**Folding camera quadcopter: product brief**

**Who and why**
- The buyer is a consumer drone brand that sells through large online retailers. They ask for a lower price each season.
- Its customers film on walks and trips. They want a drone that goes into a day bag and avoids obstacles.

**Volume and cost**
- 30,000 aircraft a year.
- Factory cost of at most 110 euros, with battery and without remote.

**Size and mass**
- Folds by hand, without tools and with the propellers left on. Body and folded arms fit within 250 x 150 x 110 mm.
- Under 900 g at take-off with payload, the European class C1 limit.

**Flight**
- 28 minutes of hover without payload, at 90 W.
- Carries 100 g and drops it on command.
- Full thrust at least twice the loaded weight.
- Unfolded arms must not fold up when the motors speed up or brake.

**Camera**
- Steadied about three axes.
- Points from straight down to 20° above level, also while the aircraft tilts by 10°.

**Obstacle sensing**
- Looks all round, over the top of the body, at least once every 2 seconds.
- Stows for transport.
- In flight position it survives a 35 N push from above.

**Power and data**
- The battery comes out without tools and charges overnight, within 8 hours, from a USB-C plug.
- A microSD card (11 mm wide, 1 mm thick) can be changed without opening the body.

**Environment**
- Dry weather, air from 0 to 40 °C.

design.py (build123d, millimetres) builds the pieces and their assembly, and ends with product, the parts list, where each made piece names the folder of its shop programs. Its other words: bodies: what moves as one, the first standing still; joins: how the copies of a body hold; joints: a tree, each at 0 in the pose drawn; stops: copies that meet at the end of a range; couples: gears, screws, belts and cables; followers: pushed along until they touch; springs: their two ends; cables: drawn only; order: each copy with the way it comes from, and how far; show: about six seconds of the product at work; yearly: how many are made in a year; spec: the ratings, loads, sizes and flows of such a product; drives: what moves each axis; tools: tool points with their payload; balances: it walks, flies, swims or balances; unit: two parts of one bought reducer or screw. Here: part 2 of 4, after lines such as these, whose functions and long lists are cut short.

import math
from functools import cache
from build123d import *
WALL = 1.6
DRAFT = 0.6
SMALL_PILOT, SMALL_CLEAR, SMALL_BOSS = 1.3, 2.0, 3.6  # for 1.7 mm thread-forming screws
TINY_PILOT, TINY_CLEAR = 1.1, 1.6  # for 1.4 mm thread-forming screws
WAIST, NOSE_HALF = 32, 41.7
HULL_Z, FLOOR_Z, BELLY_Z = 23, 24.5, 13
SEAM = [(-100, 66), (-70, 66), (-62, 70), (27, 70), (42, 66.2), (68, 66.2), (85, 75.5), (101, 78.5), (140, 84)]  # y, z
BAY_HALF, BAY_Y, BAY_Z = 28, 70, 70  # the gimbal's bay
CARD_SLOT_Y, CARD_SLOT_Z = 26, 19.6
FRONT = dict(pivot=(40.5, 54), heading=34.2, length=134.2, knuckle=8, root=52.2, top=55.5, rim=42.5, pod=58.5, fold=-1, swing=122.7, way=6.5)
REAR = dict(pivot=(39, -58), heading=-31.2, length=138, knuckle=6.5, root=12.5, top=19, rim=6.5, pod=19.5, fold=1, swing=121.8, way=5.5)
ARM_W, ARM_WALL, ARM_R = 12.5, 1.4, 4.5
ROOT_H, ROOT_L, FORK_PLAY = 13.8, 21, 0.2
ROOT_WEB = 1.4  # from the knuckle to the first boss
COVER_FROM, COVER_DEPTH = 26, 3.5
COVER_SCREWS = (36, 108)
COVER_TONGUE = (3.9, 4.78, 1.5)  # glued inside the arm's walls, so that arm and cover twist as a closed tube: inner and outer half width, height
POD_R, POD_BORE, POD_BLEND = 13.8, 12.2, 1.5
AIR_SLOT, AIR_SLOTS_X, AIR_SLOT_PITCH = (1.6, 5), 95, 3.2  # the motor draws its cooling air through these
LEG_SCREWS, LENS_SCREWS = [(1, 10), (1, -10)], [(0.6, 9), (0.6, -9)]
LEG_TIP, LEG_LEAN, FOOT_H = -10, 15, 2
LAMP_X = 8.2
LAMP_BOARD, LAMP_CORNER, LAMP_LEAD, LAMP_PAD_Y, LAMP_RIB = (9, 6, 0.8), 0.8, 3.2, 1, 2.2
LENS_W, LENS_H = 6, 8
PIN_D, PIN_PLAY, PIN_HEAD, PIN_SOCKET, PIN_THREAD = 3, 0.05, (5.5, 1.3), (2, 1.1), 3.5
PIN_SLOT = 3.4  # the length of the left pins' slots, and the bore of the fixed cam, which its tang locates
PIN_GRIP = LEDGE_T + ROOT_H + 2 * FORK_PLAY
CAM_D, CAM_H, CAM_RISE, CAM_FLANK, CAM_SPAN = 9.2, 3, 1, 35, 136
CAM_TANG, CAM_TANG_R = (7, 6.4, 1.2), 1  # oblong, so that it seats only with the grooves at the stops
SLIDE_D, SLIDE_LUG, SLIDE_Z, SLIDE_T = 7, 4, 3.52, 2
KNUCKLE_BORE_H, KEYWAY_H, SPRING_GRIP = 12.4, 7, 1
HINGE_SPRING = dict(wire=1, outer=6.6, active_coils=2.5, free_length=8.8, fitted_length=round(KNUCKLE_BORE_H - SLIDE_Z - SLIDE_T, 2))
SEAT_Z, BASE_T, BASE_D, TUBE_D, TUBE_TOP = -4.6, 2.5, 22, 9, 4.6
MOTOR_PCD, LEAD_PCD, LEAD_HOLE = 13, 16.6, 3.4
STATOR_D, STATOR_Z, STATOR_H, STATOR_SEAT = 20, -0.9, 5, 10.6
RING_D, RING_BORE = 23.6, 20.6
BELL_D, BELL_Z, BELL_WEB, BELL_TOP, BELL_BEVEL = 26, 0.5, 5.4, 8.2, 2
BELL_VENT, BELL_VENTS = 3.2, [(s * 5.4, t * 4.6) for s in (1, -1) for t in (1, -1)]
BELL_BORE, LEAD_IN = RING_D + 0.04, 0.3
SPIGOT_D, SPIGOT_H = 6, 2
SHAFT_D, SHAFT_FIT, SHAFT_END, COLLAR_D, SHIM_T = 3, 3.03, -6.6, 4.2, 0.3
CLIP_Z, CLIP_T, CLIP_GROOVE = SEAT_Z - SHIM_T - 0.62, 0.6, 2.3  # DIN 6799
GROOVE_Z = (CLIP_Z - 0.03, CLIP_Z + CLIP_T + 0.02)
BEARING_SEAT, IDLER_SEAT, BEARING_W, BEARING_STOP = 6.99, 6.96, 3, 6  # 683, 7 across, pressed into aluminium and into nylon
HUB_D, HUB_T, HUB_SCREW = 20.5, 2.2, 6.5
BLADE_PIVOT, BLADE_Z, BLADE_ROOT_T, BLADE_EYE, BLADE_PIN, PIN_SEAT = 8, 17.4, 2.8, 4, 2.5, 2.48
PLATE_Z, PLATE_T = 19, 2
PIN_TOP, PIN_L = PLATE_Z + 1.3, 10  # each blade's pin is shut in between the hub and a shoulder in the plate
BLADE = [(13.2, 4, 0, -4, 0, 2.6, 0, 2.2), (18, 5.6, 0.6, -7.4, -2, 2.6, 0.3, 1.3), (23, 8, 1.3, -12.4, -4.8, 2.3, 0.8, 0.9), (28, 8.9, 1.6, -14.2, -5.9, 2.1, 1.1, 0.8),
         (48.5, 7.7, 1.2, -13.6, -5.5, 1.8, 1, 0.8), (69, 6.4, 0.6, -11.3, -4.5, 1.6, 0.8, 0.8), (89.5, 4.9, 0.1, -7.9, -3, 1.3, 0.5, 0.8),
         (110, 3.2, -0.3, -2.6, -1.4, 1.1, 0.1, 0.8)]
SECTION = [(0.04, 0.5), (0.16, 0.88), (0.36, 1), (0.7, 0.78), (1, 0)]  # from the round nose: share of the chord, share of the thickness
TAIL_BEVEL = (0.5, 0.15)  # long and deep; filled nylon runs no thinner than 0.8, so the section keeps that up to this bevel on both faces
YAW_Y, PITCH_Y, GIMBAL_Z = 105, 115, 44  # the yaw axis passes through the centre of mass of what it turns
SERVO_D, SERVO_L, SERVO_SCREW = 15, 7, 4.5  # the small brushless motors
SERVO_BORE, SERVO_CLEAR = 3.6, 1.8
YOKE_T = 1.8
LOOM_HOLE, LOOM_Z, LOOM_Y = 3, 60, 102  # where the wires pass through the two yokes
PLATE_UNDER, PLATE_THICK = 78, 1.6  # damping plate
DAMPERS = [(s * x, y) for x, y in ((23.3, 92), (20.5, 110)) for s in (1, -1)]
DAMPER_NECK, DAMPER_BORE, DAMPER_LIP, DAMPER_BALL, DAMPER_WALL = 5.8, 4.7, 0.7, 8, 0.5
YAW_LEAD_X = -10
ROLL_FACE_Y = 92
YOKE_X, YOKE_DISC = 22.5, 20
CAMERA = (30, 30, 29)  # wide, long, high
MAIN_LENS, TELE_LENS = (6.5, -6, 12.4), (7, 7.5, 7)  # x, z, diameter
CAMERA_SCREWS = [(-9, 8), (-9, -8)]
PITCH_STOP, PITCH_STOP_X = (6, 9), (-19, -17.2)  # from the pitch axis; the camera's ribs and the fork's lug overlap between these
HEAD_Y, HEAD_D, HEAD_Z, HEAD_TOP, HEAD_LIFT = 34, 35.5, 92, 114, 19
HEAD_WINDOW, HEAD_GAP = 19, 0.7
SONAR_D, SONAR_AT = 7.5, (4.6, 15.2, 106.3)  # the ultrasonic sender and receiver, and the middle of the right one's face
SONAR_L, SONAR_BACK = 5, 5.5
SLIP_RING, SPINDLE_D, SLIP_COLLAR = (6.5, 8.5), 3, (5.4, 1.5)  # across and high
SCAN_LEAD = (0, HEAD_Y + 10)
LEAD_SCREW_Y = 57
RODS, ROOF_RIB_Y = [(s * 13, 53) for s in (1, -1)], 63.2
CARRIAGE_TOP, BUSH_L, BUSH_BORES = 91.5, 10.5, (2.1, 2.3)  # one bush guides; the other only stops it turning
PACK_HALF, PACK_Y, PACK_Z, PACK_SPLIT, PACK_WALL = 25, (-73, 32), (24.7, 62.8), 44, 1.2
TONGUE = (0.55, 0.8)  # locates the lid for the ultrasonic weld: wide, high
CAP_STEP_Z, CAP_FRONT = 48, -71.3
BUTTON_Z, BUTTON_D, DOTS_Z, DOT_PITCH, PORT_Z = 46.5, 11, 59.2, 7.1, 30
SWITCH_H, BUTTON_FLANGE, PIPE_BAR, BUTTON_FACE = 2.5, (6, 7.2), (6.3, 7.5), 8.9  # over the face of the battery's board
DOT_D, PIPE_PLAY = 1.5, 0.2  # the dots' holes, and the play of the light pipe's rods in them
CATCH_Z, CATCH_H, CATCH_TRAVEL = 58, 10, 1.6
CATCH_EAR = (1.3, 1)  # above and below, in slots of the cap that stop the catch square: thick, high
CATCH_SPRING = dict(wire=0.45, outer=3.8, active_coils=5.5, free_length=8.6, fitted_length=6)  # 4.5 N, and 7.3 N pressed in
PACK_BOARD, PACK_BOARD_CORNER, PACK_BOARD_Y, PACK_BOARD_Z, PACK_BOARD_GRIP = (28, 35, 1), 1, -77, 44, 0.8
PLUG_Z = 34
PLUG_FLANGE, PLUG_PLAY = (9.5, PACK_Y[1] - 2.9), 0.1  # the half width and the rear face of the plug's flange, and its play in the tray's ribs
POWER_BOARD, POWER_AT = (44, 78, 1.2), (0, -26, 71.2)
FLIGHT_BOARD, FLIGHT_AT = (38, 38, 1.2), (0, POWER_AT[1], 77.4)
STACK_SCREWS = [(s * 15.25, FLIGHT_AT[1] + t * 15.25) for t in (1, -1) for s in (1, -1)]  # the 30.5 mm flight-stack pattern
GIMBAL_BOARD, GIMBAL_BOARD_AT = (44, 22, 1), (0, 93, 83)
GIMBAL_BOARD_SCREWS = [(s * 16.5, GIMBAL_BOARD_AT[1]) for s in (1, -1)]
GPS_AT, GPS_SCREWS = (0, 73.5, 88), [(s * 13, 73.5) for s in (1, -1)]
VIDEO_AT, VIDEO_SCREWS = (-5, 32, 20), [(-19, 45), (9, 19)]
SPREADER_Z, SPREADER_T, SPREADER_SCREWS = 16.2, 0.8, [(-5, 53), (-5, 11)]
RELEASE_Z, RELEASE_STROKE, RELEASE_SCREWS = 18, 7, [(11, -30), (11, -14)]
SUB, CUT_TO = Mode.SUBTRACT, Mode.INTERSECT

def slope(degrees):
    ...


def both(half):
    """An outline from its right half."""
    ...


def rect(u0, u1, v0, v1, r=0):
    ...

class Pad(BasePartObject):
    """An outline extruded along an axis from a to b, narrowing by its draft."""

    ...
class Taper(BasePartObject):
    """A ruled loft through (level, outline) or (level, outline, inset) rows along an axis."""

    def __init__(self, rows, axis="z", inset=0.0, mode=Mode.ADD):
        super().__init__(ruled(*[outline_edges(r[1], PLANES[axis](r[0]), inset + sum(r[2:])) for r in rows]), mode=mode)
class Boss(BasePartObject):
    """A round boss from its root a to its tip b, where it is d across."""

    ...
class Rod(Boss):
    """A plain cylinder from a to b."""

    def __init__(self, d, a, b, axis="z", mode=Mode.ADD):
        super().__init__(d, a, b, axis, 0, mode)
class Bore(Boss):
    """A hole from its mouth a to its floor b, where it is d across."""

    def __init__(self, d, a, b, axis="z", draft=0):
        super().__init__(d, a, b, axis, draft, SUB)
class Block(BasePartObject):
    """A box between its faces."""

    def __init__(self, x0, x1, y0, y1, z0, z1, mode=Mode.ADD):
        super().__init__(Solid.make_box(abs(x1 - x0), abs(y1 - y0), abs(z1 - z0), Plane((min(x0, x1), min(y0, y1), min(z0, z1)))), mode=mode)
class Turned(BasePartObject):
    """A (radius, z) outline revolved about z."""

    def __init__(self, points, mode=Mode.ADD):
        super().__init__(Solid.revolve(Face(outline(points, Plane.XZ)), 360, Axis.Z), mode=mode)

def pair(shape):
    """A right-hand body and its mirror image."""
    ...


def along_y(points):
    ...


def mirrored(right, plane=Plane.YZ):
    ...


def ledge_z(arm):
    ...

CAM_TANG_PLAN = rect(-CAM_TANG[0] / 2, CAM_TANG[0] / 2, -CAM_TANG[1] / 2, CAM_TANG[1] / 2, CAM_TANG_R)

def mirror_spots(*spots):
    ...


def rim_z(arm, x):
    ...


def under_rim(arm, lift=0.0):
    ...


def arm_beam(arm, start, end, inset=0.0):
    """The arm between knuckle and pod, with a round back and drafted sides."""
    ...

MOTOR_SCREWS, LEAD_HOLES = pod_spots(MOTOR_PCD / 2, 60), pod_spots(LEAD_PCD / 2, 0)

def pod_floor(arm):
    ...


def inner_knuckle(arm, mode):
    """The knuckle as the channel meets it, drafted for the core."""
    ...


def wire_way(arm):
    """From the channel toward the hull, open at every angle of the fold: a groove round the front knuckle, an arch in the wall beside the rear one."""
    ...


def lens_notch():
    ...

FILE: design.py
def right_arm(arm):
    """An inverted channel from the knuckle, which holds the detent, to the pod, which holds the motor."""
    pod, floor, ledge, way = arm["length"], pod_floor(arm), ledge_z(arm), arm["fold"]
    with BuildPart() as part:
        add(arm_beam(arm, 2, pod - 9))
        with Locations((pod, 0)):
            Boss(2 * POD_R - 0.7, arm["rim"] - 9, arm["pod"] + 3, draft=1)
        fillet(part.edges(Select.NEW), POD_BLEND)
        with Locations((pod, 0)):
            Bore(2 * POD_R + 5, arm["pod"], arm["pod"] + 4)
        Boss(2 * arm["knuckle"] - 0.3, arm["root"], arm["root"] + ROOT_H + 0.05)
        add(under_rim(arm), mode=SUB)
        with BuildPart(mode=SUB):
            add(arm_beam(arm, 3, pod - 6, ARM_WALL))
            inner_knuckle(arm, SUB)
            Pad(rect(3, COVER_SCREWS[0], -ROOT_WEB / 2 - 0.1, ROOT_WEB / 2 + 0.1), arm["root"] + ROOT_H, arm["root"], draft=0.5, mode=SUB)
            Pad([(2.5, -way * 5.6), (arm["knuckle"] - 2.4, -way * 2.6), (arm["knuckle"] + 5.5, -way * 5.6)], arm["root"] + ROOT_H, arm["root"] - 1, mode=SUB)  # backs the open stop
            with Locations((pod, 0)):
                Rod(2 * POD_R - 0.4, floor, 80, mode=SUB)
                Boss(2 * POD_BORE, arm["rim"] - 1, floor)
                Pad(rect(LAMP_X - 1.3, LAMP_X + 0.03, -LAMP_RIB, LAMP_RIB), floor + 1, floor - 6, draft=0.5, mode=SUB)  # carries the lamp
                if arm is FRONT:
                    with Locations(*LEG_SCREWS):
                        Boss(SMALL_BOSS, floor + 1, arm["rim"], draft=1, mode=SUB)
                    for x, y in LEG_SCREWS:
                        Pad(rect(x - 1.9, x + 1.9, y, y * 1.3), floor + 1, arm["rim"], mode=SUB)
                    with Locations(*LEG_SCREWS):
                        Rod(SMALL_PILOT, arm["rim"], arm["rim"] + 4.8)
                else:
                    with Locations(*LENS_SCREWS):
                        Boss(SMALL_BOSS, floor + 1, arm["rim"], mode=SUB)
                        Rod(SMALL_PILOT, arm["rim"], arm["rim"] + 4.8)
            for x in COVER_SCREWS:
                with Locations((x, 0)):
                    Boss(SMALL_BOSS, 70 if arm is FRONT else 30, rim_z(arm, x), mode=SUB)
                    Rod(SMALL_PILOT, rim_z(arm, x) - 1, rim_z(arm, x) + 5)
        add([wire_way(arm), lens_notch()] if arm is FRONT else wire_way(arm), mode=SUB)
        with Locations((pod, 0)):
            Bore(2 * POD_BORE, arm["pod"], arm["pod"] + SEAT_Z, draft=DRAFT)
            Bore(7, arm["pod"], floor - 1)
            with Locations(*MOTOR_SCREWS):
                Bore(2.3, arm["pod"], floor - 1)
            with Locations(*LEAD_HOLES[1:]):
                Bore(LEAD_HOLE, arm["pod"], floor - 1)  # one for the leads, one for air
        Bore(CAM_D + 0.15, arm["root"], ledge + CAM_H + 0.1, draft=0.5)
        Bore(CAM_D + 0.15, arm["root"], arm["root"] + LEAD_IN + 0.1, draft=30)
        with BuildPart(mode=SUB):
            Boss(CAM_D + 0.03, arm["root"], ledge + KEYWAY_H, draft=0.5)
            Pad(rect(-6, 6, -SLIDE_LUG / 2 - 0.15, SLIDE_LUG / 2 + 0.15), arm["root"], ledge + KEYWAY_H, draft=0.5, mode=CUT_TO)
        seat, grip = ledge + KNUCKLE_BORE_H, HINGE_SPRING["outer"] - 0.09
        Bore(SLIDE_D + 0.15, arm["root"], seat - SPRING_GRIP - 0.5, draft=0.5)
        Bore(grip, seat - SPRING_GRIP - 0.5, seat - SPRING_GRIP, draft=25)
        Bore(grip, arm["root"], seat)  # grips the spring's last coil
        Bore(PIN_D + 0.1, arm["root"], arm["root"] + ROOT_H + 1)
        Bore(PIN_D + 0.1, seat, seat + LEAD_IN, draft=45)
    return part.part


@cache
def make_front_arm_right():
    return right_arm(FRONT)


def make_front_arm_left():
    return mirrored(make_front_arm_right(), Plane.XZ)


@cache
def make_rear_arm_right():
    return right_arm(REAR)


def make_rear_arm_left():
    return mirrored(make_rear_arm_right(), Plane.XZ)


def cover_trough(arm, inset=0.0):
    """The rounded underside of an arm, rising toward the rim at each end, though only slightly at the pod."""
    end = arm["length"] - POD_R - 1
    rows = [(x, both([(ARM_W / 2 + 0.1, rim_z(arm, x) + 5), (ARM_W / 2 - 0.1, rim_z(arm, x) - depth, 3.3)]))
            for x, depth in ((COVER_FROM - 3 + 2 * inset, 1.4 + inset * 0.6), (COVER_FROM + 2 + inset, COVER_DEPTH), (end - 4 - inset, COVER_DEPTH), (end - inset, COVER_DEPTH - 0.6))]
    return Taper(rows, "x", inset, Mode.PRIVATE)


def wire_cover(arm):
    (inner, outer, high), ends = COVER_TONGUE, (COVER_FROM + 4, arm["length"] - POD_R - 6)
    with BuildPart() as part:
        add(cover_trough(arm))
        add(under_rim(arm), mode=CUT_TO)
        Taper([(x, both([(outer, rim_z(arm, x) - 0.5), (outer, rim_z(arm, x) + high - LEAD_IN), (outer - 0.15, rim_z(arm, x) + high)])) for x in ends], "x")
        with BuildPart(mode=SUB):
            add(cover_trough(arm, 1.2))
            Pad(rect(0, arm["length"], -inner, inner), arm["root"] + high + 1, arm["rim"] - COVER_DEPTH, draft=0.5, mode=CUT_TO)
        for x in COVER_SCREWS:
            z = rim_z(arm, x)
            with Locations((x, 0)):
                Rod(5.6, z - COVER_DEPTH + 0.7, z)
                Bore(3.6, z - 6, z - 1.4)
                Bore(SMALL_CLEAR, z - 6, z + 1)
        with Locations((AIR_SLOTS_X, 0, rim_z(arm, AIR_SLOTS_X) - COVER_DEPTH)):
            with GridLocations(AIR_SLOT_PITCH, 0, 5, 1):
                Pad(rect(-AIR_SLOT[0] / 2, AIR_SLOT[0] / 2, -AIR_SLOT[1] / 2, AIR_SLOT[1] / 2, 0.6), -1.5, 3.5, draft=0, mode=SUB)
    return part.part


def make_front_wire_cover():
    return wire_cover(FRONT)


def make_rear_wire_cover():
    return wire_cover(REAR)


LEG_CAP = 2.8
LEG = [(FOOT_H, rect(LEG_TIP - 3.4, LEG_TIP + 3.4, -4.2, 4.2, 2)), (FRONT["rim"] - LEG_CAP + 0.5, rect(-6.2, 7.2, -7, 7, 2.6))]


def leg_hollow(grow=0.0):
    """The room for the antenna, run on through the cap."""
    (z0, low), (z1, high) = LEG
    at = lambda z: (z, [tuple(a + (b - a) * (z - z0) / (z1 - z0) for a, b in zip(p, q)) for p, q in zip(low, high)])
    return Taper([at(FOOT_H + 3 - grow), at(FRONT["rim"] + 1)], inset=1.4 - grow, mode=Mode.PRIVATE)


def make_leg():
    """Closes the front pod from below, and leans in toward the body."""
    top = FRONT["rim"]
    with BuildPart() as part:
        Turned([(0, top), (POD_R, top), (POD_R - 0.5, top - 1.5, 2), (POD_R - 1.9, top - LEG_CAP, 2), (0, top - LEG_CAP)])
        Taper(LEG)
        add(leg_hollow(), mode=SUB)
        with Locations(*LEG_SCREWS):
            Bore(3.4, top - LEG_CAP - 0.1, top - 1.5, draft=LEG_LEAN + 3)
        with Locations(*[Location((x, y, top - 0.75), (0, LEG_LEAN, 0)) for x, y in LEG_SCREWS]):
            Bore(SMALL_CLEAR + 0.2, -1.1, 2)
    return part.part


def make_front_lens():
    z = FRONT["rim"]
    with BuildPart() as part:
        Pad(rect(-LENS_W / 2 + 0.2, LENS_W / 2 - 0.2, z, z + LENS_H - 0.1, 1.2), POD_BORE - 0.6, POD_R + 0.7, "x", 0)
        fillet(part.faces().sort_by(Axis.X)[-1].edges(), 0.8)
        Pad(rect(-LENS_W / 2 - 0.6, LENS_W / 2 + 0.6, z, z + LENS_H), POD_BORE - 1.5, POD_BORE - 0.5, "x", 0)
    return part.part


def make_rear_lens():
    z = REAR["rim"]
    with BuildPart() as part:
        Turned([(0, FOOT_H), (10.2, FOOT_H, 2.5), (POD_BORE + 0.5, z - 1.2), (POD_BORE + 0.55, z), (POD_BORE, z), (POD_BORE - 0.05, z + 1.2), (POD_BORE - 1.1, z + 1.2),
                (POD_BORE - 1.2, z - 0.9), (9.6, FOOT_H + 1.3, 1.2), (0, FOOT_H + 1.3)])
        with BuildPart():
            with Locations(*LENS_SCREWS):
                Boss(5.4, FOOT_H + 1, z)
            Turned([(0, FOOT_H), (9.6, FOOT_H), (POD_BORE, z - 1.2), (POD_BORE, z), (0, z)], CUT_TO)
        with Locations(*LENS_SCREWS):
            Bore(3.6, FOOT_H - 1, z - 1.4, draft=DRAFT)
            Bore(SMALL_CLEAR, FOOT_H, z)
    return part.part


def make_hinge_pin():
    """z = 0 is the underside of its head."""
    (d, h), grip = PIN_HEAD, PIN_GRIP
    with BuildPart() as part:
        Turned([(0, -h), (d / 2, -h, 0.3), (d / 2, 0), (PIN_D / 2, 0), (PIN_D / 2, grip), (1, grip), (1, grip + PIN_THREAD - 0.25), (0.75, grip + PIN_THREAD), (0, grip + PIN_THREAD)])
        with BuildSketch(Plane.XY.offset(-h)):
            RegularPolygon(PIN_SOCKET[0] / 2, 6, major_radius=False)
        extrude(amount=PIN_SOCKET[1], mode=SUB)
    return part.part


def cam_grooves():
    with BuildPart() as part:
        with Locations(*[Rot(0, 0, way * CAM_SPAN / 2) for way in (1, -1)]):
            Pad(both([(0.3, CAM_H - CAM_RISE), (0.3 + (CAM_RISE + 0.2) / slope(CAM_FLANK), CAM_H + 0.2)]), -6, 6, "x", 0)
    return part.part


def make_fixed_cam():
    """Each groove lies about 7 degrees past a stop, so that the spring holds the arm against it."""
    with BuildPart() as part:
        Rod(CAM_D, 0, CAM_H)
        Pad(CAM_TANG_PLAN, 0, -CAM_TANG[2], draft=0)
        add(cam_grooves(), mode=SUB)
        Bore(PIN_SLOT, -2, 5)
    return part.part


def make_sliding_cam():
    """Keyed in the knuckle by the lugs at the ends of its ridge, and held in the spring by its spigot."""
    ridge_h, spigot = CAM_RISE + 0.2, HINGE_SPRING["outer"] / 2 - HINGE_SPRING["wire"] + 0.03
    with BuildPart() as part:
        Pad(both([(0.2, -ridge_h), (0.2 + ridge_h / slope(CAM_FLANK), 0), (SLIDE_LUG / 2, 0), (SLIDE_LUG / 2, SLIDE_T)]), -6, 6, "x", 0)
        Rod(CAM_D - 0.2, -2, 3, mode=CUT_TO)
        top = SLIDE_T + SPRING_GRIP
        Turned([(0, 0), (SLIDE_D / 2, 0), (SLIDE_D / 2, SLIDE_T), (spigot, SLIDE_T), (spigot, top - LEAD_IN), (spigot - 0.15, top), (0, top)])
        Bore(PIN_D + 0.15, -2, top)
    return part.part


def coil(spring):
    with BuildPart() as part:
        Rod(spring["outer"], 0, spring["fitted_length"])
        Bore(spring["outer"] - 2 * spring["wire"], 0, spring["fitted_length"])
    return part.part


def make_hinge_spring():
    return coil(HINGE_SPRING)


# ======================================================================== rotors
def make_motor_base():
    """Flange and bearing tube of the outrunner."""
    flange = SEAT_Z + BASE_T
    with BuildPart() as part:
        Turned([(BEARING_SEAT / 2, SEAT_Z + LEAD_IN), (BEARING_SEAT / 2 + LEAD_IN, SEAT_Z), (BASE_D / 2, SEAT_Z), (BASE_D / 2, flange),
                (STATOR_SEAT / 2, flange), (STATOR_SEAT / 2, STATOR_Z), (TUBE_D / 2, STATOR_Z),
                (TUBE_D / 2, TUBE_TOP - 0.3), (TUBE_D / 2 - 0.3, TUBE_TOP), (BEARING_SEAT / 2 + LEAD_IN, TUBE_TOP), (BEARING_SEAT / 2, TUBE_TOP - LEAD_IN), (BEARING_SEAT / 2, TUBE_TOP - BEARING_W),
                (BEARING_STOP / 2, TUBE_TOP - BEARING_W), (BEARING_STOP / 2, SEAT_Z + BEARING_W), (BEARING_SEAT / 2, SEAT_Z + BEARING_W)])
        with Locations(*MOTOR_SCREWS):
            Bore(2, SEAT_Z, flange)  # M2
        with Locations(*LEAD_HOLES):
            Bore(LEAD_HOLE, SEAT_Z, flange)
    return part.part


def make_motor_bell():
    top = BELL_TOP + SPIGOT_H
    with BuildPart() as part:
        Turned([(SHAFT_D / 2, BELL_WEB), (BELL_BORE / 2, BELL_WEB), (BELL_BORE / 2, BELL_Z + LEAD_IN), (BELL_BORE / 2 + LEAD_IN, BELL_Z), (BELL_D / 2, BELL_Z),
                (BELL_D / 2, BELL_TOP - BELL_BEVEL), (BELL_D / 2 - BELL_BEVEL, BELL_TOP),
                (SPIGOT_D / 2, BELL_TOP), (SPIGOT_D / 2, top - 0.3), (SPIGOT_D / 2 - 0.3, top), (SHAFT_D / 2, top)])
        with GridLocations(0, 2 * HUB_SCREW, 1, 2):
            Bore(2, BELL_WEB, BELL_TOP)  # M2
        with Locations(*BELL_VENTS):
            Bore(BELL_VENT, BELL_WEB, BELL_TOP)
    return part.part

def make_motor_shaft():
    """Pressed into the bell up to its collar, which stands on the upper bearing."""
    r, fit, top, groove = SHAFT_D / 2, SHAFT_FIT / 2, BELL_TOP + SPIGOT_H, GROOVE_Z
    with BuildPart() as part:
        Turned([(0, SHAFT_END), (r - 0.3, SHAFT_END), (r, SHAFT_END + 0.3), (r, groove[0]), (CLIP_GROOVE / 2, groove[0]), (CLIP_GROOVE / 2, groove[1]), (r, groove[1]),
                (r, TUBE_TOP), (COLLAR_D / 2, TUBE_TOP), (COLLAR_D / 2, BELL_WEB), (fit, BELL_WEB), (fit, top - 0.3), (fit - 0.3, top), (0, top)])
    return part.part


def make_stator():
    """Twelve wound teeth."""
    with BuildPart() as part:
        with BuildSketch(Plane.XY.offset(STATOR_Z)):
            Circle(STATOR_D / 2)
            with PolarLocations(STATOR_D / 2, 12, 15):
                Rectangle(8, 1.1, mode=SUB)
            Circle(TUBE_D / 2 + 0.02, mode=SUB)
        extrude(amount=STATOR_H)
        with PolarLocations(7.5, 12):
            Pad(rect(-1.35, 1.35, STATOR_Z - 0.8, STATOR_Z + STATOR_H + 0.8, 1), -1.5, 1.5, "x", 0)
    return part.part


def make_magnet_ring():
    """Fourteen magnets in a steel ring."""
    with BuildPart() as part:
        with BuildSketch(Plane.XY.offset(STATOR_Z - 0.4)):
            Circle(RING_D / 2)
            Circle(RING_BORE / 2, mode=SUB)
            with PolarLocations(RING_BORE / 2, 14):
                Rectangle(1.8, 0.9, mode=SUB)
        extrude(amount=BELL_WEB - STATOR_Z + 0.4)
    return part.part


def make_propeller_hub():
    disc, seat, stop = BELL_TOP + HUB_T, BLADE_Z - BLADE_ROOT_T / 2 - 0.1, BLADE_PIVOT - BLADE_EYE - 0.5
    with BuildPart() as part:
        with BuildSketch(Plane.XY.offset(BELL_TOP)):
            Circle(HUB_D / 2)
            SlotCenterToCenter(2 * BLADE_PIVOT, 6.6)
        extrude(amount=HUB_T)
        with GridLocations(2 * BLADE_PIVOT, 0, 2, 1):
            Boss(5.6, disc, seat)
        Pad(rect(-BLADE_PIVOT, BLADE_PIVOT, -0.7, 0.7), disc, seat - 0.4)
        Boss(SPIGOT_D + 2.4, disc, disc + 1.2, draft=0)
        Boss(4, disc, PLATE_Z)
        Pad(rect(-0.7, 0.7, -4, 4), disc, PLATE_Z)
        for side in (1, -1):
            Pad(rect(-stop - 0.08, stop + 0.08, side * 3.2, side * 4.55), disc, PLATE_Z, draft=0.5)  # the blades' stops
        Bore(SPIGOT_D + 0.05, BELL_TOP, BELL_TOP + SPIGOT_H + 0.1)
        Bore(SMALL_PILOT, PLATE_Z, PLATE_Z - 5.5)
        with GridLocations(2 * BLADE_PIVOT, 0, 2, 1):
            Bore(PIN_SEAT, PLATE_Z, PIN_TOP - PIN_L)
        with GridLocations(0, 2 * HUB_SCREW, 1, 2):
            Bore(2.2, BELL_TOP, disc)
        with Locations(*BELL_VENTS):
            Bore(BELL_VENT, disc, BELL_TOP, draft=DRAFT)
    return part.part


def make_hub_plate():
    with BuildPart() as part:
        Pad(rect(-12.3, 12.3, -4.5, 4.5, 4.2), PLATE_Z, PLATE_Z + PLATE_T, draft=2)
        fillet(part.faces().sort_by(Axis.Z)[-1].edges(), 0.5)
        with GridLocations(2 * BLADE_PIVOT, 0, 2, 1):
            Bore(PIN_SEAT, PLATE_Z, PIN_TOP + 0.03)
            Bore(1.9, PLATE_Z, PLATE_Z + PLATE_T)
        Bore(SMALL_CLEAR, PLATE_Z, PLATE_Z + PLATE_T)
        Bore(3.4, PLATE_Z + PLATE_T, PLATE_Z + 0.9)
    return part.part


def aerofoil(radius, lead, lead_z, trail, trail_z, thick, camber, edge):
    """One curve over the back, round the nose and along the face, closed by the bevelled trailing edge."""
    def point(side, along, height):
        line = lead_z + along * (trail_z - lead_z) + 4 * camber * along * (1 - along)
        return radius - BLADE_PIVOT, lead + along * (trail - lead), line + side * height / 2
    stations, tail = [*[(1, *row) for row in reversed(SECTION)], (0, 0, 0), *[(-1, *row) for row in SECTION]], 1 - TAIL_BEVEL[0] / (lead - trail)
    curve = Edge.make_spline([point(side, along * tail, max(share * thick, edge * min(1, 25 * along))) for side, along, share in stations],
                             parameters=[1 - side * math.sqrt(along) for side, along, _ in stations])
    corners = [curve @ 1, *[point(side, 1, edge - 2 * TAIL_BEVEL[1]) for side in (-1, 1)], curve @ 0]
    return Wire([curve, *[Edge.make_line(a, b) for a, b in zip(corners, corners[1:])]])


@cache
def make_blade_ccw():
    """Along x from its pivot; the straight edge leads."""
    with BuildPart() as part:
        for rows in (BLADE[:4], BLADE[3:]):
            add(Solid.make_loft([aerofoil(*row) for row in rows]))
        Block(0, BLADE[0][0] - BLADE_PIVOT, -BLADE_EYE, BLADE_EYE, -BLADE_ROOT_T / 2, BLADE_ROOT_T / 2)
        Rod(2 * BLADE_EYE, -BLADE_ROOT_T / 2, BLADE_ROOT_T / 2)
        Bore(BLADE_PIN + 0.15, -2, 2)
    return part.part


def make_blade_cw():
    return mirrored(make_blade_ccw(), Plane.XZ)


# ======================================================================== gimbal
YAW_FACE_Z = PLATE_UNDER - SERVO_L
ROLL_BACK_Y = ROLL_FACE_Y - SERVO_L
PITCH_FACE_X = YOKE_X - SERVO_L
YAW_SCREWS = [(0, YAW_Y + s * SERVO_SCREW) for s in (1, -1)]


def make_damping_plate():
    top = PLATE_UNDER + PLATE_THICK
    with BuildPart() as part:
        Pad(both([(27.8, 87.5, 4), (27.8, 96, 3), (22, 101, 3), (25, 107, 4), (25, 114.5, 4.3)]), PLATE_UNDER, top, draft=0)
        with Locations(*GIMBAL_BOARD_SCREWS):
            Boss(SMALL_BOSS, top - 0.5, GIMBAL_BOARD_AT[2])
            Bore(SMALL_PILOT, GIMBAL_BOARD_AT[2], PLATE_UNDER)
        with Locations(*DAMPERS):
            Bore(DAMPER_NECK, top, PLATE_UNDER)
        with Locations(*YAW_SCREWS):
            Bore(SERVO_CLEAR, top, PLATE_UNDER)
        with Locations((0, YAW_Y)):
            Bore(SERVO_BORE, top, PLATE_UNDER)
        with Locations((YAW_LEAD_X, YAW_Y)):
            Bore(LOOM_HOLE, top, PLATE_UNDER)
        Pad(rect(-11, 11, 91, 96, 2), PLATE_UNDER, top, draft=0, mode=SUB)
    return part.part


DAMPER_GAP = PLATE_UNDER - BAY_Z - WALL


def damper_ball(inset=0.0):
    """The outline of the hollow ball between its necks, upward."""
    neck, ball, middle = (DAMPER_BORE + 2 * DAMPER_WALL) / 2 - inset, DAMPER_BALL / 2 - inset, DAMPER_GAP / 2
    low = [(neck, middle - 1.3 + inset, 0.3 + inset), (ball, middle - 1.2 + inset, 0.8 - inset)]
    return [*low, *[(r, DAMPER_GAP - z, corner) for r, z, corner in reversed(low)]]


def make_damper():
    """A thin hollow ball of 30 Shore A with a button at each end; on four the gimbal bounces at under 30 Hz. z = 0 on the floor of the nose."""
    neck, lip = DAMPER_NECK / 2, DAMPER_NECK / 2 + DAMPER_LIP
    button = [(neck, -WALL - 1.2), (lip, -WALL - 0.3), (lip, -WALL), (neck, -WALL), (neck, 0), (lip, 0), (lip, 0.7), (damper_ball()[0][0], 0.9)]
    with BuildPart() as part:
        Turned([(0, -WALL - 1.2), *button, *damper_ball(), *[(r, DAMPER_GAP - z) for r, z in reversed(button)], (0, DAMPER_GAP + WALL + 1.2)])
        add(damper_hollow(), mode=SUB)
    return part.part


def damper_hollow():
    ends = (-2 * WALL, DAMPER_GAP + 2 * WALL)
    return Turned([(0, ends[0]), (DAMPER_BORE / 2, ends[0]), *damper_ball(DAMPER_WALL), (DAMPER_BORE / 2, ends[1]), (0, ends[1])], Mode.PRIVATE)


def make_yaw_yoke():
    """From under the yaw motor back and down to the roll motor."""
    r, low, rear = SERVO_D / 2 + 0.5, YAW_FACE_Z - YOKE_T, ROLL_BACK_Y - YOKE_T
    with BuildPart() as part:
        Pad([(YAW_Y + r + 1, YAW_FACE_Z), (rear, YAW_FACE_Z, 4), (rear, GIMBAL_Z - r - 1), (ROLL_BACK_Y, GIMBAL_Z - r - 1), (ROLL_BACK_Y, low, 2), (YAW_Y + r + 1, low)], 0, r, "x", 0.5)
        mirror(about=Plane.YZ)
        Pad(both([(r + 0.1, 70), (r + 0.1, YAW_Y + r, r - 0.5)]), 20, 90, draft=0, mode=CUT_TO)
        Pad(both([(r + 0.1, 90), (r + 0.1, GIMBAL_Z - r, r - 0.5)]), 70, 120, "y", 0, mode=CUT_TO)
        with Locations(*YAW_SCREWS):
            Bore(SERVO_CLEAR, low - 1, YAW_FACE_Z + 1)
        with Locations((0, YAW_Y)):
            Bore(SERVO_BORE, low - 1, YAW_FACE_Z + 1)
        with Locations((0, 0, GIMBAL_Z)):
            Bore(SERVO_BORE, rear - 1, ROLL_BACK_Y + 1, "y")
            with Locations((0, 0, SERVO_SCREW), (0, 0, -SERVO_SCREW)):
                Bore(SERVO_CLEAR, rear - 1, ROLL_BACK_Y + 1, "y")
            with Locations((0, 0, LOOM_Z - GIMBAL_Z)):
                Bore(LOOM_HOLE, rear - 1, ROLL_BACK_Y + 1, "y")
    return part.part


def make_roll_yoke():
    """The fork round the camera: the pitch motor on its right arm, a bearing in its left."""
    outer, front, r = YOKE_X + YOKE_T, ROLL_FACE_Y + YOKE_T, YOKE_DISC / 2
    with BuildPart() as part:
        Pad(both([(outer, ROLL_FACE_Y, 8), (outer, PITCH_Y + r + 1), (YOKE_X, PITCH_Y + r + 1), (YOKE_X, front, 6.2)]), GIMBAL_Z, GIMBAL_Z + r + 1, draft=0.5)
        mirror(about=Plane.XY.offset(GIMBAL_Z))
        with BuildPart(mode=CUT_TO):
            Pad([(ROLL_BACK_Y, GIMBAL_Z - 8), (PITCH_Y, GIMBAL_Z - 5), (PITCH_Y, GIMBAL_Z + 5), (ROLL_BACK_Y, GIMBAL_Z + 8)], -30, 30, "x", 0)
            with Locations((0, PITCH_Y, GIMBAL_Z)):
                Rod(YOKE_DISC, -30, 30, "x")
        with Locations((0, PITCH_Y, GIMBAL_Z)):
            Rod(11, -YOKE_X - 0.5, -YOKE_X + 2.6, "x")
            Pad(rect(-YOKE_X - 0.4, PITCH_STOP_X[1], -PITCH_STOP[1], -PITCH_STOP[0]), 0, 3)  # stops the camera a little past each end of its range
            Bore(IDLER_SEAT, -outer - 1, -outer + BEARING_W, "x")
            Bore(BEARING_STOP, -outer, -YOKE_X + 3, "x")
            Bore(SERVO_BORE, outer + 1, YOKE_X - 1, "x")
            with Locations((0, LOOM_Y - PITCH_Y, 0)):
                Bore(LOOM_HOLE, outer + 1, YOKE_X - 1, "x")
            with Locations((0, SERVO_SCREW, 0), (0, -SERVO_SCREW, 0)):
                Bore(SERVO_CLEAR, outer + 1, YOKE_X - 1, "x")
        with Locations((0, 0, GIMBAL_Z)):
            Bore(SERVO_BORE, ROLL_FACE_Y - 1, front + 1, "y")
            with Locations((SERVO_SCREW, 0, 0), (-SERVO_SCREW, 0, 0)):
                Bore(SERVO_CLEAR, ROLL_FACE_Y - 1, front + 1, "y")
    return part.part


def cap_notch():
    """Lets the camera's wires in under the cap."""
    return Block(-YOKE_DISC / 2 - 1, -YOKE_DISC / 2 + 2.8, -2.5, 2.5, -1, 1.4, Mode.PRIVATE)


def make_yoke_cap():
    r = YOKE_DISC / 2 - 0.3
    with BuildPart() as part:
        Turned([(r - 1.2, 0), (r, 0), (r - 0.1, 1.7), (r - 1, 2.7), (0, 2.7), (0, 1.6), (r - 1.5, 1.6)])
        add(cap_notch(), mode=SUB)
    return part.part


CAMERA_FACE = rect(-CAMERA[0] / 2, CAMERA[0] / 2, -CAMERA[2] / 2, CAMERA[2] / 2, 4)
CAMERA_END = CAMERA[1] / 2
CAMERA_KEY = (6, 6)  # the pitch motor's hub, long and high
IDLER_X = YOKE_X - 3
DOWN_STOP, DOWN_STOP_Y = rect(PITCH_STOP_X[0], 0.5 - CAMERA[0] / 2, -PITCH_STOP[1], -PITCH_STOP[0]), 3.5  # meets the lug 113 degrees down
UP_STOP, UP_STOP_Y = rect(PITCH_STOP_X[0], 0.5 - CAMERA[0] / 2, PITCH_STOP[0] + 0.6, PITCH_STOP[1] - 0.6), -3.6  # 38 degrees up


def camera_body(way, inset=0.0):
    """One half of the camera, from the plane of the pitch axis; way 1 is the front."""
    bevel = 1.6 if way > 0 else 3
    rows = [(-way * bool(inset), CAMERA_FACE), (way * (CAMERA_END - bevel - 0.4 * inset), CAMERA_FACE, 0.2), (way * (CAMERA_END - inset), CAMERA_FACE, bevel - 0.6 * inset)]
    return Taper(rows, "y", inset, Mode.PRIVATE)


def camera_half(way):
    with BuildPart() as part:
        add(camera_body(way))
        with BuildPart():
            Boss(9, -CAMERA[0] / 2 + 0.5, -IDLER_X, "x", 3)
            Block(-40, 40, 0, way * 20, -20, 20, mode=CUT_TO)
        with BuildPart(mode=SUB):
            add(camera_body(way, 1.3))
            with Locations(*along_y(CAMERA_SCREWS)):
                Boss(SMALL_BOSS if way > 0 else 5.6, way * CAMERA_END, 0, "y", mode=SUB)
        Bore(PIN_D - 0.04, -IDLER_X - 1, -CAMERA[0] / 2 + 2, "x")
        Block(10, 20, -CAMERA_KEY[0] / 2, CAMERA_KEY[0] / 2, -CAMERA_KEY[1] / 2, CAMERA_KEY[1] / 2, mode=SUB)
    return part.part


def make_camera_front_shell():
    with BuildPart() as part:
        add(camera_half(1))
        for x, z, d in (MAIN_LENS, TELE_LENS):
            with Locations((x, 0, z)):
                Boss(d, CAMERA_END - 0.5, CAMERA_END + 1, "y", 8)
                Bore(d - 2, CAMERA_END + 2, CAMERA_END + 0.1, "y")
                Bore(d - 3.6, CAMERA_END + 2, CAMERA_END - 2, "y")
        Pad(rect(-12, -4.5, -10.5, 7.5, 1.5), CAMERA_END + 1, CAMERA_END - 0.35, "y", 0, mode=SUB)
        Pad(DOWN_STOP, DOWN_STOP_Y, DOWN_STOP_Y + 1.8, "y")
        Pad(rect(-CAMERA[0] / 2 - 0.5, 0.5 - CAMERA[0] / 2, -PITCH_STOP[1], -PITCH_STOP[0]), DOWN_STOP_Y, 0, "y")
        with Locations(*along_y(CAMERA_SCREWS)):
            Bore(SMALL_PILOT, 0, 5, "y")
    return part.part


def make_camera_rear_shell():
    with BuildPart() as part:
        add(camera_half(-1))
        Pad(UP_STOP, 0, UP_STOP_Y, "y")
        with Locations(*along_y(CAMERA_SCREWS)):
            Bore(3.5, -CAMERA_END - 1, -1.4, "y", DRAFT)
            Bore(SMALL_CLEAR, -2, 1, "y")
    return part.part


# ======================================================================== obstacle head
HEAD_WEB = CARRIAGE_TOP + SERVO_L
SLIP_RING_Z = HEAD_WEB + YOKE_T + SLIP_COLLAR[1]
CAP_T = 1.6
NUT_D, NUT_L, NUT_TOP = 5, 5, CARRIAGE_TOP - 1  # the nut lies under a lip, which takes the head's weight


def make_carriage():
    """Rides on the two rods and carries the head's motor."""
    under = CARRIAGE_TOP - YOKE_T
    with BuildPart() as part:
        Pad(both([(9, HEAD_Y - 10, 4), (10, HEAD_Y + 8), (16.5, 51, 2), (15.5, 56.5, 2), (4, 62, 3)]), under, CARRIAGE_TOP, draft=0)
        (x, y), rib = RODS[0], under - 3.5
        Pad(rect(-x, x, y - 0.6, y + 0.6), under + 0.5, rib)
        with GridLocations(17.2, 0, 2, 1):
            Pad(rect(-0.6, 0.6, HEAD_Y + 3, y), under + 0.5, rib)
        for rod, bore in zip(RODS, BUSH_BORES):
            with Locations(rod):
                Boss(4.2, under + 0.5, CARRIAGE_TOP - BUSH_L, draft=1.5)
                Bore(bore, CARRIAGE_TOP, CARRIAGE_TOP - BUSH_L)
        with Locations((0, LEAD_SCREW_Y)):
            Boss(NUT_D + 3, under + 0.5, NUT_TOP - NUT_L)
            Bore(NUT_D - 0.05, NUT_TOP - NUT_L, NUT_TOP)
            Bore(3.4, CARRIAGE_TOP, NUT_TOP)
        with Locations(SCAN_LEAD):
            Bore(LOOM_HOLE, CARRIAGE_TOP, under)
        with Locations((0, HEAD_Y)):
            Bore(SPINDLE_D - 0.09, CARRIAGE_TOP, under)  # keeps the slip ring's knurled spindle from turning
            Bore(SPINDLE_D - 0.09, CARRIAGE_TOP, CARRIAGE_TOP - LEAD_IN, draft=40)
            with GridLocations(2 * SERVO_SCREW, 0, 2, 1):
                Bore(SERVO_CLEAR, CARRIAGE_TOP, under)
    return part.part


def make_head_cover():
    r, top = HEAD_D / 2, HEAD_TOP - CAP_T
    with BuildPart() as part:
        Turned([(0, HEAD_WEB), (r - 1.5, HEAD_WEB), (r - 1.35, HEAD_Z), (r + 0.1, HEAD_Z), (r - 0.1, top), (r - 1.35, top), (r - 1.5, HEAD_WEB + YOKE_T), (0, HEAD_WEB + YOKE_T)])
        Pad(both([(HEAD_WINDOW / 2 + 0.15, top + 1), (HEAD_WINDOW / 2, HEAD_WEB + YOKE_T + 0.7, 2)]), 10, 20, "y", 0, mode=SUB)
        Rod(SLIP_COLLAR[0], HEAD_WEB + 1, SLIP_RING_Z)
        Bore(SERVO_BORE, top, HEAD_Z)
        with GridLocations(2 * SERVO_SCREW, 0, 2, 1):
            Bore(SERVO_CLEAR, top, HEAD_Z)
    return part.part


def make_head_cap():
    r, under = HEAD_D / 2 - 0.1, HEAD_TOP - CAP_T
    with BuildPart() as part:
        Turned([(0, HEAD_TOP), (r, HEAD_TOP, 0.8), (r, under), (r - 1.35, under), (r - 1.4, under - 1), (r - 2.5, under - 1), (r - 2.6, under), (0, under)])
    return part.part


# ======================================================================== battery
PACK_PLAN = rect(-PACK_HALF, PACK_HALF, *PACK_Y, 1.2)
PLUG = (16, 6)  # wide, high
CATCH_X = (26.6, 28.1)  # the hook's arm
CATCH_Y = (-80.4, -73.15)
CATCH_BACK, CATCH_TAIL, SPRING_Y = 21.6, 17.7, -75.3
BOARD_GROOVE = (PACK_BOARD_Y - PACK_BOARD[2] - 0.05, PACK_BOARD_Y + 0.05)
BOARD_EDGE, BOARD_Z = PACK_BOARD[0] / 2, [PACK_BOARD_Z + s * PACK_BOARD[1] / 2 for s in (-1, 1)]
BOARD_CLIP = rect(-2.5, 2.5, BOARD_GROOVE[0] - 1.2, PACK_Y[0] + 1)  # on the lid; it holds the board's upper edge


def pack_body(way):
    with BuildPart() as part:
        Pad(PACK_PLAN, PACK_SPLIT, PACK_Z[way > 0])
        fillet(part.faces().sort_by(Axis.Z)[-(way > 0)].edges(), 0.8)
    return part.part


def pack_half(way):
    """The tray (way -1) or the lid (way 1) of the battery's case."""
    end = PACK_Z[way > 0]
    with BuildPart() as part:
        add(pack_body(way))
        Pad(PACK_PLAN, PACK_SPLIT, end - way * PACK_WALL, inset=PACK_WALL, mode=SUB)
        Pad(rect(-11.5, 11.5, PACK_Y[0] - 1, PACK_Y[0] + 2), PACK_SPLIT, end - way * 1.6, mode=SUB)  # window for the cells' tabs
        wide, high = TONGUE
        for side in (1, -1):
            inner, play = side * (PACK_HALF - PACK_WALL), 0.06 * (way > 0)
            Pad(rect(inner - side * play, inner + side * (wide + play), PACK_Y[0] + 3 - play, PACK_Y[1] - 3 + play), PACK_SPLIT, PACK_SPLIT + high, draft=0, mode=SUB if way > 0 else Mode.ADD)
    return part.part


def board_grooves():
    """The board slides down these, with the cells already soldered to it."""
    return pair(Pad(rect(BOARD_EDGE - 2, BOARD_EDGE + 0.05, *BOARD_GROOVE), BOARD_Z[0], PACK_SPLIT, draft=-0.5, mode=Mode.PRIVATE))


def plug_ribs():
    """They hook behind the plug's flange, and keep it off the cells when the socket's blades go in."""
    tip, (x, y), wall = PLUG[0] / 2 + PLUG_PLAY, (PLUG_FLANGE[0] + PLUG_PLAY, PLUG_FLANGE[1] - PLUG_PLAY), PACK_Y[1] - PACK_WALL
    hook = [(tip, y), (tip, y - PACK_WALL), (x + PACK_WALL, y - PACK_WALL), (x + PACK_WALL, wall), (x, wall), (x, y)]
    return pair(Pad(hook, PACK_Z[0] + PACK_WALL / 2, PLUG_Z + PLUG[1] / 2, draft=0.5, mode=Mode.PRIVATE))


def make_battery_tray():
    with BuildPart() as part:
        add(pack_half(-1))
        Pad(both([(PLUG[0] / 2 + 0.18, PACK_SPLIT + 1), (PLUG[0] / 2 + 0.03, PLUG_Z - PLUG[1] / 2)]), PACK_Y[1] - 3, PACK_Y[1] + 1, "y", 0, mode=SUB)
        add(pair(Pad(rect(BOARD_EDGE - PACK_BOARD_GRIP, BOARD_EDGE + 1.4, BOARD_GROOVE[0] - 1.2, PACK_Y[0] + 1), PACK_SPLIT, PACK_Z[0] + 0.6, draft=0.5, mode=Mode.PRIVATE)))
        add(board_grooves(), mode=SUB)
        add(plug_ribs())
    return part.part


def make_battery_lid():
    with BuildPart() as part:
        add(pack_half(1))
        Pad(rect(-PLUG[0] / 2, PLUG[0] / 2, PACK_Y[1] - PACK_WALL, PACK_Y[1]), PACK_SPLIT, PLUG_Z + PLUG[1] / 2)  # holds the plug down
        Pad(BOARD_CLIP, BOARD_Z[1] - PACK_BOARD_GRIP, PACK_Z[1] - 0.1, draft=0)
        Taper([(z, rect(-3, 3, *BOARD_GROOVE), inset) for z, inset in ((BOARD_Z[1] - 1, -LEAD_IN), (BOARD_Z[1] - 0.4, 0), (BOARD_Z[1] + 0.05, 0))], mode=SUB)
    return part.part


CAP_FACE = both([(PACK_HALF, HULL_Z + 0.2, 1.5), (PACK_HALF + 0.2, CAP_STEP_Z), (WAIST + 2, CAP_STEP_Z), (WAIST + 2, SEAM[0][1] - 0.3)])


def cap_body(inset=0.0):
    with BuildPart() as part:
        Pad(both([(12, -86.9, 30), (23.2, -85, 3), (WAIST - 0.1, -71), (WAIST, -60)]), 10, 80, draft=0, inset=inset)
        Pad(CAP_FACE, CAP_FRONT + bool(inset), -90, "y", 0.5, inset, CUT_TO)
    return part.part


def make_battery_cap():
    """The tail's face, with the button, the lamps and the port; its wings hold the catches."""
    with BuildPart() as part:
        add(cap_body())
        with BuildPart(mode=SUB):
            add(cap_body(1.4))
            for side in (1, -1):
                Pad(rect(side * 14.1, side * (CATCH_BACK - CATCH_SPRING["fitted_length"] + 0.1), CATCH_Z - CATCH_H / 2 - 2.5, CATCH_Z + 8), -90, PACK_Y[0], "y", 0.5, mode=SUB)  # the spring's seat
                Pad(rect(side * 15, side * 34, CATCH_Z - CATCH_H / 2 - 2.5, CATCH_Z - CATCH_H / 2 - 0.1), -90, PACK_Y[0], "y", 0.5, mode=SUB)
                Pad(rect(side * 15, side * 34, CATCH_Z + CATCH_H / 2 + 0.1, CATCH_Z + 8), -90, PACK_Y[0], "y", 0.5, mode=SUB)
                for z in (CATCH_Z - 3, CATCH_Z + 3):
                    Pad(rect(side * 15, side * 22.6, z - 0.55, z + 0.55), -90, CATCH_Y[0] - 1.5, "y", 0.5, mode=SUB)  # the catch's tail runs on these
            Pad(rect(-10.2, 10.2, PORT_Z - 7, PORT_Z + 5.2), -90, -83.4, "y", 0, mode=SUB)
        Block(-PACK_HALF - 0.05, PACK_HALF + 0.05, PACK_Y[0], -60, PACK_Z[0] - 0.05, PACK_Z[1] + 0.05, mode=SUB)  # welded on the end of the case
        Block(-WAIST, WAIST, PACK_Y[0], -60, PACK_Z[0] - 0.05, CAP_STEP_Z, mode=SUB)
        for side in (1, -1):
            Pad(rect(side * 20, side * 40, CATCH_Z - CATCH_H / 2 - 0.25, CATCH_Z + CATCH_H / 2 + 0.25), CAP_FRONT + 0.3, CATCH_Y[0] - 0.15, "y", 0.5, mode=SUB)
            reach = CATCH_H / 2 + CATCH_EAR[1] + 0.2
            Pad(rect(side * (CATCH_BACK - CATCH_TRAVEL - 0.2), side * (CATCH_BACK + CATCH_EAR[0] + 0.1), CATCH_Z - reach, CATCH_Z + reach), CAP_FRONT + 0.3, CATCH_Y[0] - 0.15, "y", 0.5, mode=SUB)
        Pad(rect(-8.6, 8.6, PORT_Z - 3.6, PORT_Z + 3.6, 1.5), -88, -84.8, "y", 3, mode=SUB)
        Pad(rect(-4.7, 4.7, PORT_Z - 1.85, PORT_Z + 1.85, 1.7), -88, -82, "y", 0, mode=SUB)  # USB-C
        with Locations((0, 0, BUTTON_Z)):
            Bore(BUTTON_D + 0.6, -88, -82, "y")
        with Locations(*[((k - 1.5) * DOT_PITCH, 0, DOTS_Z) for k in range(4)]):
            Bore(DOT_D, -88, -82, "y")
    return part.part


def make_catch():
    """The right-hand one; z = 0 is its middle. Ribbed button, spring peg, a hook with a lead-in, two ears that stop it, and a tail that keeps it from cocking."""
    (rear, front), (inner, outer), lip = CATCH_Y, CATCH_X, CAP_FRONT + 2.2
    with BuildPart() as part:
        Pad([(CATCH_BACK, rear + 1), (CATCH_TAIL, rear + 1), (CATCH_TAIL, rear - 1.4), (23.3, rear - 1.4), (24.15, rear), (26.4, rear),
             (31.5, front + 1.1), (31.5, front + 1.7), (outer, front + 1.7), (outer, lip), (outer + 1.5, lip), (outer + 1.5, lip + 0.6),
             (outer - 0.3, lip + 4), (inner, lip + 4), (inner, front), (CATCH_BACK, front)], 0, CATCH_H / 2, draft=0.5)
        with Locations(*[(26.4 + 0.62 * k, rear + k) for k in (1.1, 3, 4.9, 6.8)]):
            Boss(0.9, 0, CATCH_H / 2 - 0.8)
        Pad([(CATCH_BACK + 1.3, rear + 1.3), (25.7, rear + 1.3), (28.4, front - 1.3), (CATCH_BACK + 1.3, front - 1.3)], CATCH_H / 2, 0.7, mode=SUB)
        Pad(rect(CATCH_BACK + 0.05, CATCH_BACK + CATCH_EAR[0], rear + 0.05, front - 0.05), CATCH_H / 2 - 0.5, CATCH_H / 2 + CATCH_EAR[1], draft=0)
        mirror(about=Plane.XY)
        with Locations((0, SPRING_Y)):
            Boss(2.4, CATCH_BACK + 0.5, CATCH_BACK - 2, "x", 3)
    return part.part


def make_catch_spring():
    return coil(CATCH_SPRING)


def make_power_button():
    """z = 0 on the face of the battery's board."""
    r, (low, high) = BUTTON_D / 2, BUTTON_FLANGE
    with BuildPart() as part:
        Turned([(0, SWITCH_H), (1.2, SWITCH_H), (1.3, high), (r - 1.3, high), (r - 1.2, low), (r + 1.1, low), (r + 1.1, high), (r, high), (r - 0.05, BUTTON_FACE, 0.4),
                (3.4, BUTTON_FACE), (3, BUTTON_FACE - 0.3), (2.6, BUTTON_FACE), (0, BUTTON_FACE)])
    return part.part


def make_light_pipe():
    """Four rods on a bar, from the lamps to the dots; z = 0 on the face of the battery's board."""
    with BuildPart() as part:
        Pad(rect(-1.5 * DOT_PITCH - 1.5, 1.5 * DOT_PITCH + 1.5, -1.5, 1.5, 1), *PIPE_BAR, draft=0)
        with GridLocations(DOT_PITCH, 0, 4, 1):
            Boss(1.8, 6.5, 1.4, draft=1)
            Rod(DOT_D - PIPE_PLAY, 7, BUTTON_FACE - 0.3)
    return part.part


# ======================================================================== boards and heat spreader
def bare_board(size, holes=(), hole=2.2, corner=2):
    w, h, t = size
    with BuildPart() as part:
        with BuildSketch():
            RectangleRounded(w, h, corner)
            if holes:
                with Locations(*holes):
                    Circle(hole / 2, mode=SUB)
        extrude(amount=t)
    return part.part


def on_board(spots, at):
    return [(x - at[0], y - at[1]) for x, y in spots]


POWER_HOLES, FLIGHT_HOLES = on_board(STACK_SCREWS, POWER_AT), on_board(STACK_SCREWS, FLIGHT_AT)
GIMBAL_BOARD_HOLES = on_board(GIMBAL_BOARD_SCREWS, GIMBAL_BOARD_AT)


def make_power_board():
    return bare_board(POWER_BOARD, POWER_HOLES)


def make_flight_board():
    return bare_board(FLIGHT_BOARD, FLIGHT_HOLES)


def make_gimbal_board():
    return bare_board(GIMBAL_BOARD, GIMBAL_BOARD_HOLES, 2)


def make_battery_board():
    return bare_board(PACK_BOARD, corner=PACK_BOARD_CORNER)


def make_lamp_board():
    return bare_board(LAMP_BOARD, corner=LAMP_CORNER)


SPREADER = [(-17, -12, 2), (-4, -17, 1), (-4, -25, 3), (4, -25, 3), (4, -17, 1), (9, -9, 2), (17, -7, 2), (17, 12, 2), (4, 17, 1), (4, 25, 3), (-4, 25, 3), (-4, 17, 1), (-9, 9, 2), (-17, 7, 2)]


def make_heat_spreader():
    with BuildPart() as part:
        Pad(SPREADER, 0, SPREADER_T, draft=0)
        with Locations(*on_board(SPREADER_SCREWS, VIDEO_AT)):
            Bore(SMALL_CLEAR, 0, SPREADER_T)
    return part.part


# ======================================================================== bought parts
def cross_recess(d, top):
    for u, v in ((0.55 * d, 0.12 * d), (0.12 * d, 0.55 * d)):
        Block(-u, u, -v, v, top - 0.4 * d, top + 0.1, mode=SUB)


def tapping_screw(d, length):
    with BuildPart() as part:
        Turned([(0, -length), (0.1 * d, -length), (d / 2, 0.8 * d - length), (d / 2, 0), (0.95 * d, 0), (0.95 * d, 0.48 * d), (0.65 * d, 0.83 * d), (0, 0.83 * d)])
        cross_recess(d, 0.83 * d)
    return part.part


def pan_screw(d, length):
    with BuildPart() as part:
        Turned([(0, -length), (0.38 * d, -length), (d / 2, 0.12 * d - length), (d / 2, 0), (d, 0), (d, 0.36 * d), (0.6 * d, 0.8 * d), (0, 0.8 * d)])
        cross_recess(d, 0.8 * d)
    return part.part


def cap_screw(d, length):
    with BuildPart() as part:
        Turned([(0, -length), (0.38 * d, -length), (d / 2, 0.12 * d - length), (d / 2, 0), (0.95 * d, 0), (0.95 * d, 0.9 * d), (0.87 * d, d), (0, d)])
        with BuildSketch(Plane.XY.offset(d)):
            RegularPolygon(0.375 * d, 6, major_radius=False)
        extrude(amount=-0.55 * d, mode=SUB)
    return part.part


def dowel(d, length):
    with BuildPart() as part:
        Rod(d, 0, length)
        chamfer(part.edges().filter_by(GeomType.CIRCLE), d / 10)
    return part.part


def sleeve(outer, bore, z0, z1):
    with BuildPart() as part:
        Rod(outer, z0, z1)
        if bore:
            Bore(bore, z0, z1)
    return part.part


def slab(w, l, h):
    with BuildPart() as part:
        Box(w, l, h, align=(Align.CENTER, Align.CENTER, Align.MIN))
    return part.part


def make_outer_ring():
    with BuildPart() as part:
        Turned([(2.65, 0), (3.5, 0), (3.5, 3), (2.65, 3), (2.65, 2.7), (2.2, 2.7), (2.2, 0.3), (2.65, 0.3)])
    return part.part


def make_clip():
    with BuildPart() as part:
        Rod(6, 0, CLIP_T)
        Bore(CLIP_GROOVE, 0, CLIP_T)
        Block(0, 4, -0.97, 0.97, 0, CLIP_T, mode=SUB)
    return part.part


def make_foot():
    with BuildPart() as part:
        Turned([(0, 0), (3, 0), (3, -FOOT_H, 0.5), (0, -FOOT_H)])
    return part.part


def make_servo_stator():
    """The fixed half of a small hollow-shaft brushless motor; z = 0 is its back."""
    with BuildPart() as part:
        Rod(SERVO_D, 0, 2.9)
        Rod(11, 2.9, 4.05)
        Bore(SERVO_BORE, 0, 6)
        with GridLocations(2 * SERVO_SCREW, 0, 2, 1):
            Bore(1.6, 0, 2.8)
    return part.part

def servo_rotor(keyed):
    with BuildPart() as part:
        Rod(SERVO_D, 3.05, SERVO_L)
        Bore(11.1, 3.05, 4.1)
        if keyed:
            wall = PITCH_FACE_X - CAMERA[0] / 2
            Rod(9, SERVO_L, SERVO_L + wall)
            Block(-CAMERA_KEY[0] / 2, CAMERA_KEY[0] / 2, -CAMERA_KEY[1] / 2, CAMERA_KEY[1] / 2, SERVO_L, SERVO_L + wall + 1.4)
            Block(-4, 4, -4, 4, SERVO_L + wall + 1.4, SERVO_L + wall + 2.4)
        else:
            with GridLocations(2 * SERVO_SCREW, 0, 2, 1):
                Bore(1.6, SERVO_L, 4.3)
        Bore(SERVO_BORE, 0, 12)
    return part.part


def make_camera_module():
    with BuildPart() as part:
        Pad(rect(-5, 12, -11.5, 11.5, 1.5), -8, -7, "y", 0)
        for (x, z, d), holder in ((MAIN_LENS, 5.3), (TELE_LENS, 3.5)):
            with Locations((x, 0, z)):
                Block(-holder, holder, -7, -1, -holder, holder)
                Rod(d - 3.65, -1, CAMERA_END, "y")
    return part.part


def make_sonar_module():
    floor, half, (x, face, z) = HEAD_WEB + YOKE_T, HEAD_WINDOW / 2 - 0.2, SONAR_AT
    with BuildPart() as part:
        Pad(rect(-half, half, floor + 0.8, HEAD_TOP - CAP_T - 1.1, 2), SONAR_BACK, 20, "y", 0)
        Rod(HEAD_D - 0.8, floor, HEAD_TOP, mode=CUT_TO)
        Block(-half, half, SONAR_BACK, 12, floor, floor + 4)
        with Locations(*along_y(mirror_spots((x, z)))):
            Bore(SONAR_D + 0.1, 20, face - SONAR_L, "y")
    return part.part


def make_transducer():
    """A closed aluminium can; its face is the diaphragm."""
    r = SONAR_D / 2
    with BuildPart() as part:
        Turned([(0, -SONAR_L), (r, -SONAR_L), (r, 0, 0.3), (r - 0.9, 0), (r - 1.1, -0.3), (0, -0.3)])
    return part.part


def make_slip_ring():
    (d, h) = SLIP_RING
    with BuildPart() as part:
        Rod(d, 0, h)
        Bore(SPINDLE_D + 0.05, 0, h - 1)
    return part.part


def make_lift_motor():
    with BuildPart() as part:
        Block(-6, 6, -5, 5, -9, 0)
        Rod(12, -24, -9)
        Block(-6, 6, -5, 5, -24, 0, mode=CUT_TO)
        Block(-6, 6, -5, 5, -26, -24)
        Rod(5.2, 0, 0.7)
        Bore(3.05, 1, -4)
        with GridLocations(9, 0, 2, 1):
            Bore(1.6, 0, -3)
    return part.part


def make_receiver():
    with BuildPart() as part:
        Pad(rect(-15.5, 15.5, -9, 9, 2), 0, 1, draft=0)
        Pad(rect(-9, 9, -9, 9, 1.5), 1, 5, draft=0)
        Block(-8, 8, -6, 6, -2, 0)
        with Locations(*on_board(GPS_SCREWS, GPS_AT)):
            Bore(SMALL_CLEAR, 0, 1)
    return part.part


def make_video_module():
    with BuildPart() as part:
        Pad(rect(-22, 18, -17, 17, 2), 0, 1, draft=0)
        Block(-8, 12, -9, 9, -2.5, 0)
        Block(-21.5, -9, CARD_SLOT_Y - VIDEO_AT[1] - 6, CARD_SLOT_Y - VIDEO_AT[1] + 6, -1.4, 0)
        Block(-22, -11, CARD_SLOT_Y - VIDEO_AT[1] - 5.6, CARD_SLOT_Y - VIDEO_AT[1] + 5.6, -1.1, -0.1, mode=SUB)  # microSD
        with Locations(*on_board(VIDEO_SCREWS, VIDEO_AT)):
            Bore(TINY_CLEAR, 0, 1)
    return part.part


def make_down_camera():
    with BuildPart() as part:
        Block(-4.5, 4.5, -4.5, 4.5, -6, 0)
        Rod(6.4, -6, BELLY_Z + 0.4 - HULL_Z)
    return part.part


def make_spotlight():
    with BuildPart() as part:
        Rod(10, -1.5, 0)
        Rod(6.6, -1.5, BELLY_Z + 0.3 - HULL_Z)
    return part.part


def make_release_servo():
    with BuildPart() as part:
        Block(2.5, 13.5, -33, -11, HULL_Z - 4, HULL_Z - 3)
        Block(2.5, 8, -33, -11, BELLY_Z + 2.2, HULL_Z - 4)
        for y in (-33, -16):
            Block(-2, 2.5, y, y + 4 - 2 * (y > -20), RELEASE_Z - 2.5, RELEASE_Z + 2)
        with Locations((0, 0, RELEASE_Z)):
            Bore(2.1, -17, -13, "y")
        with Locations(*RELEASE_SCREWS):
            Bore(SMALL_CLEAR, HULL_Z - 4, HULL_Z)
    return part.part
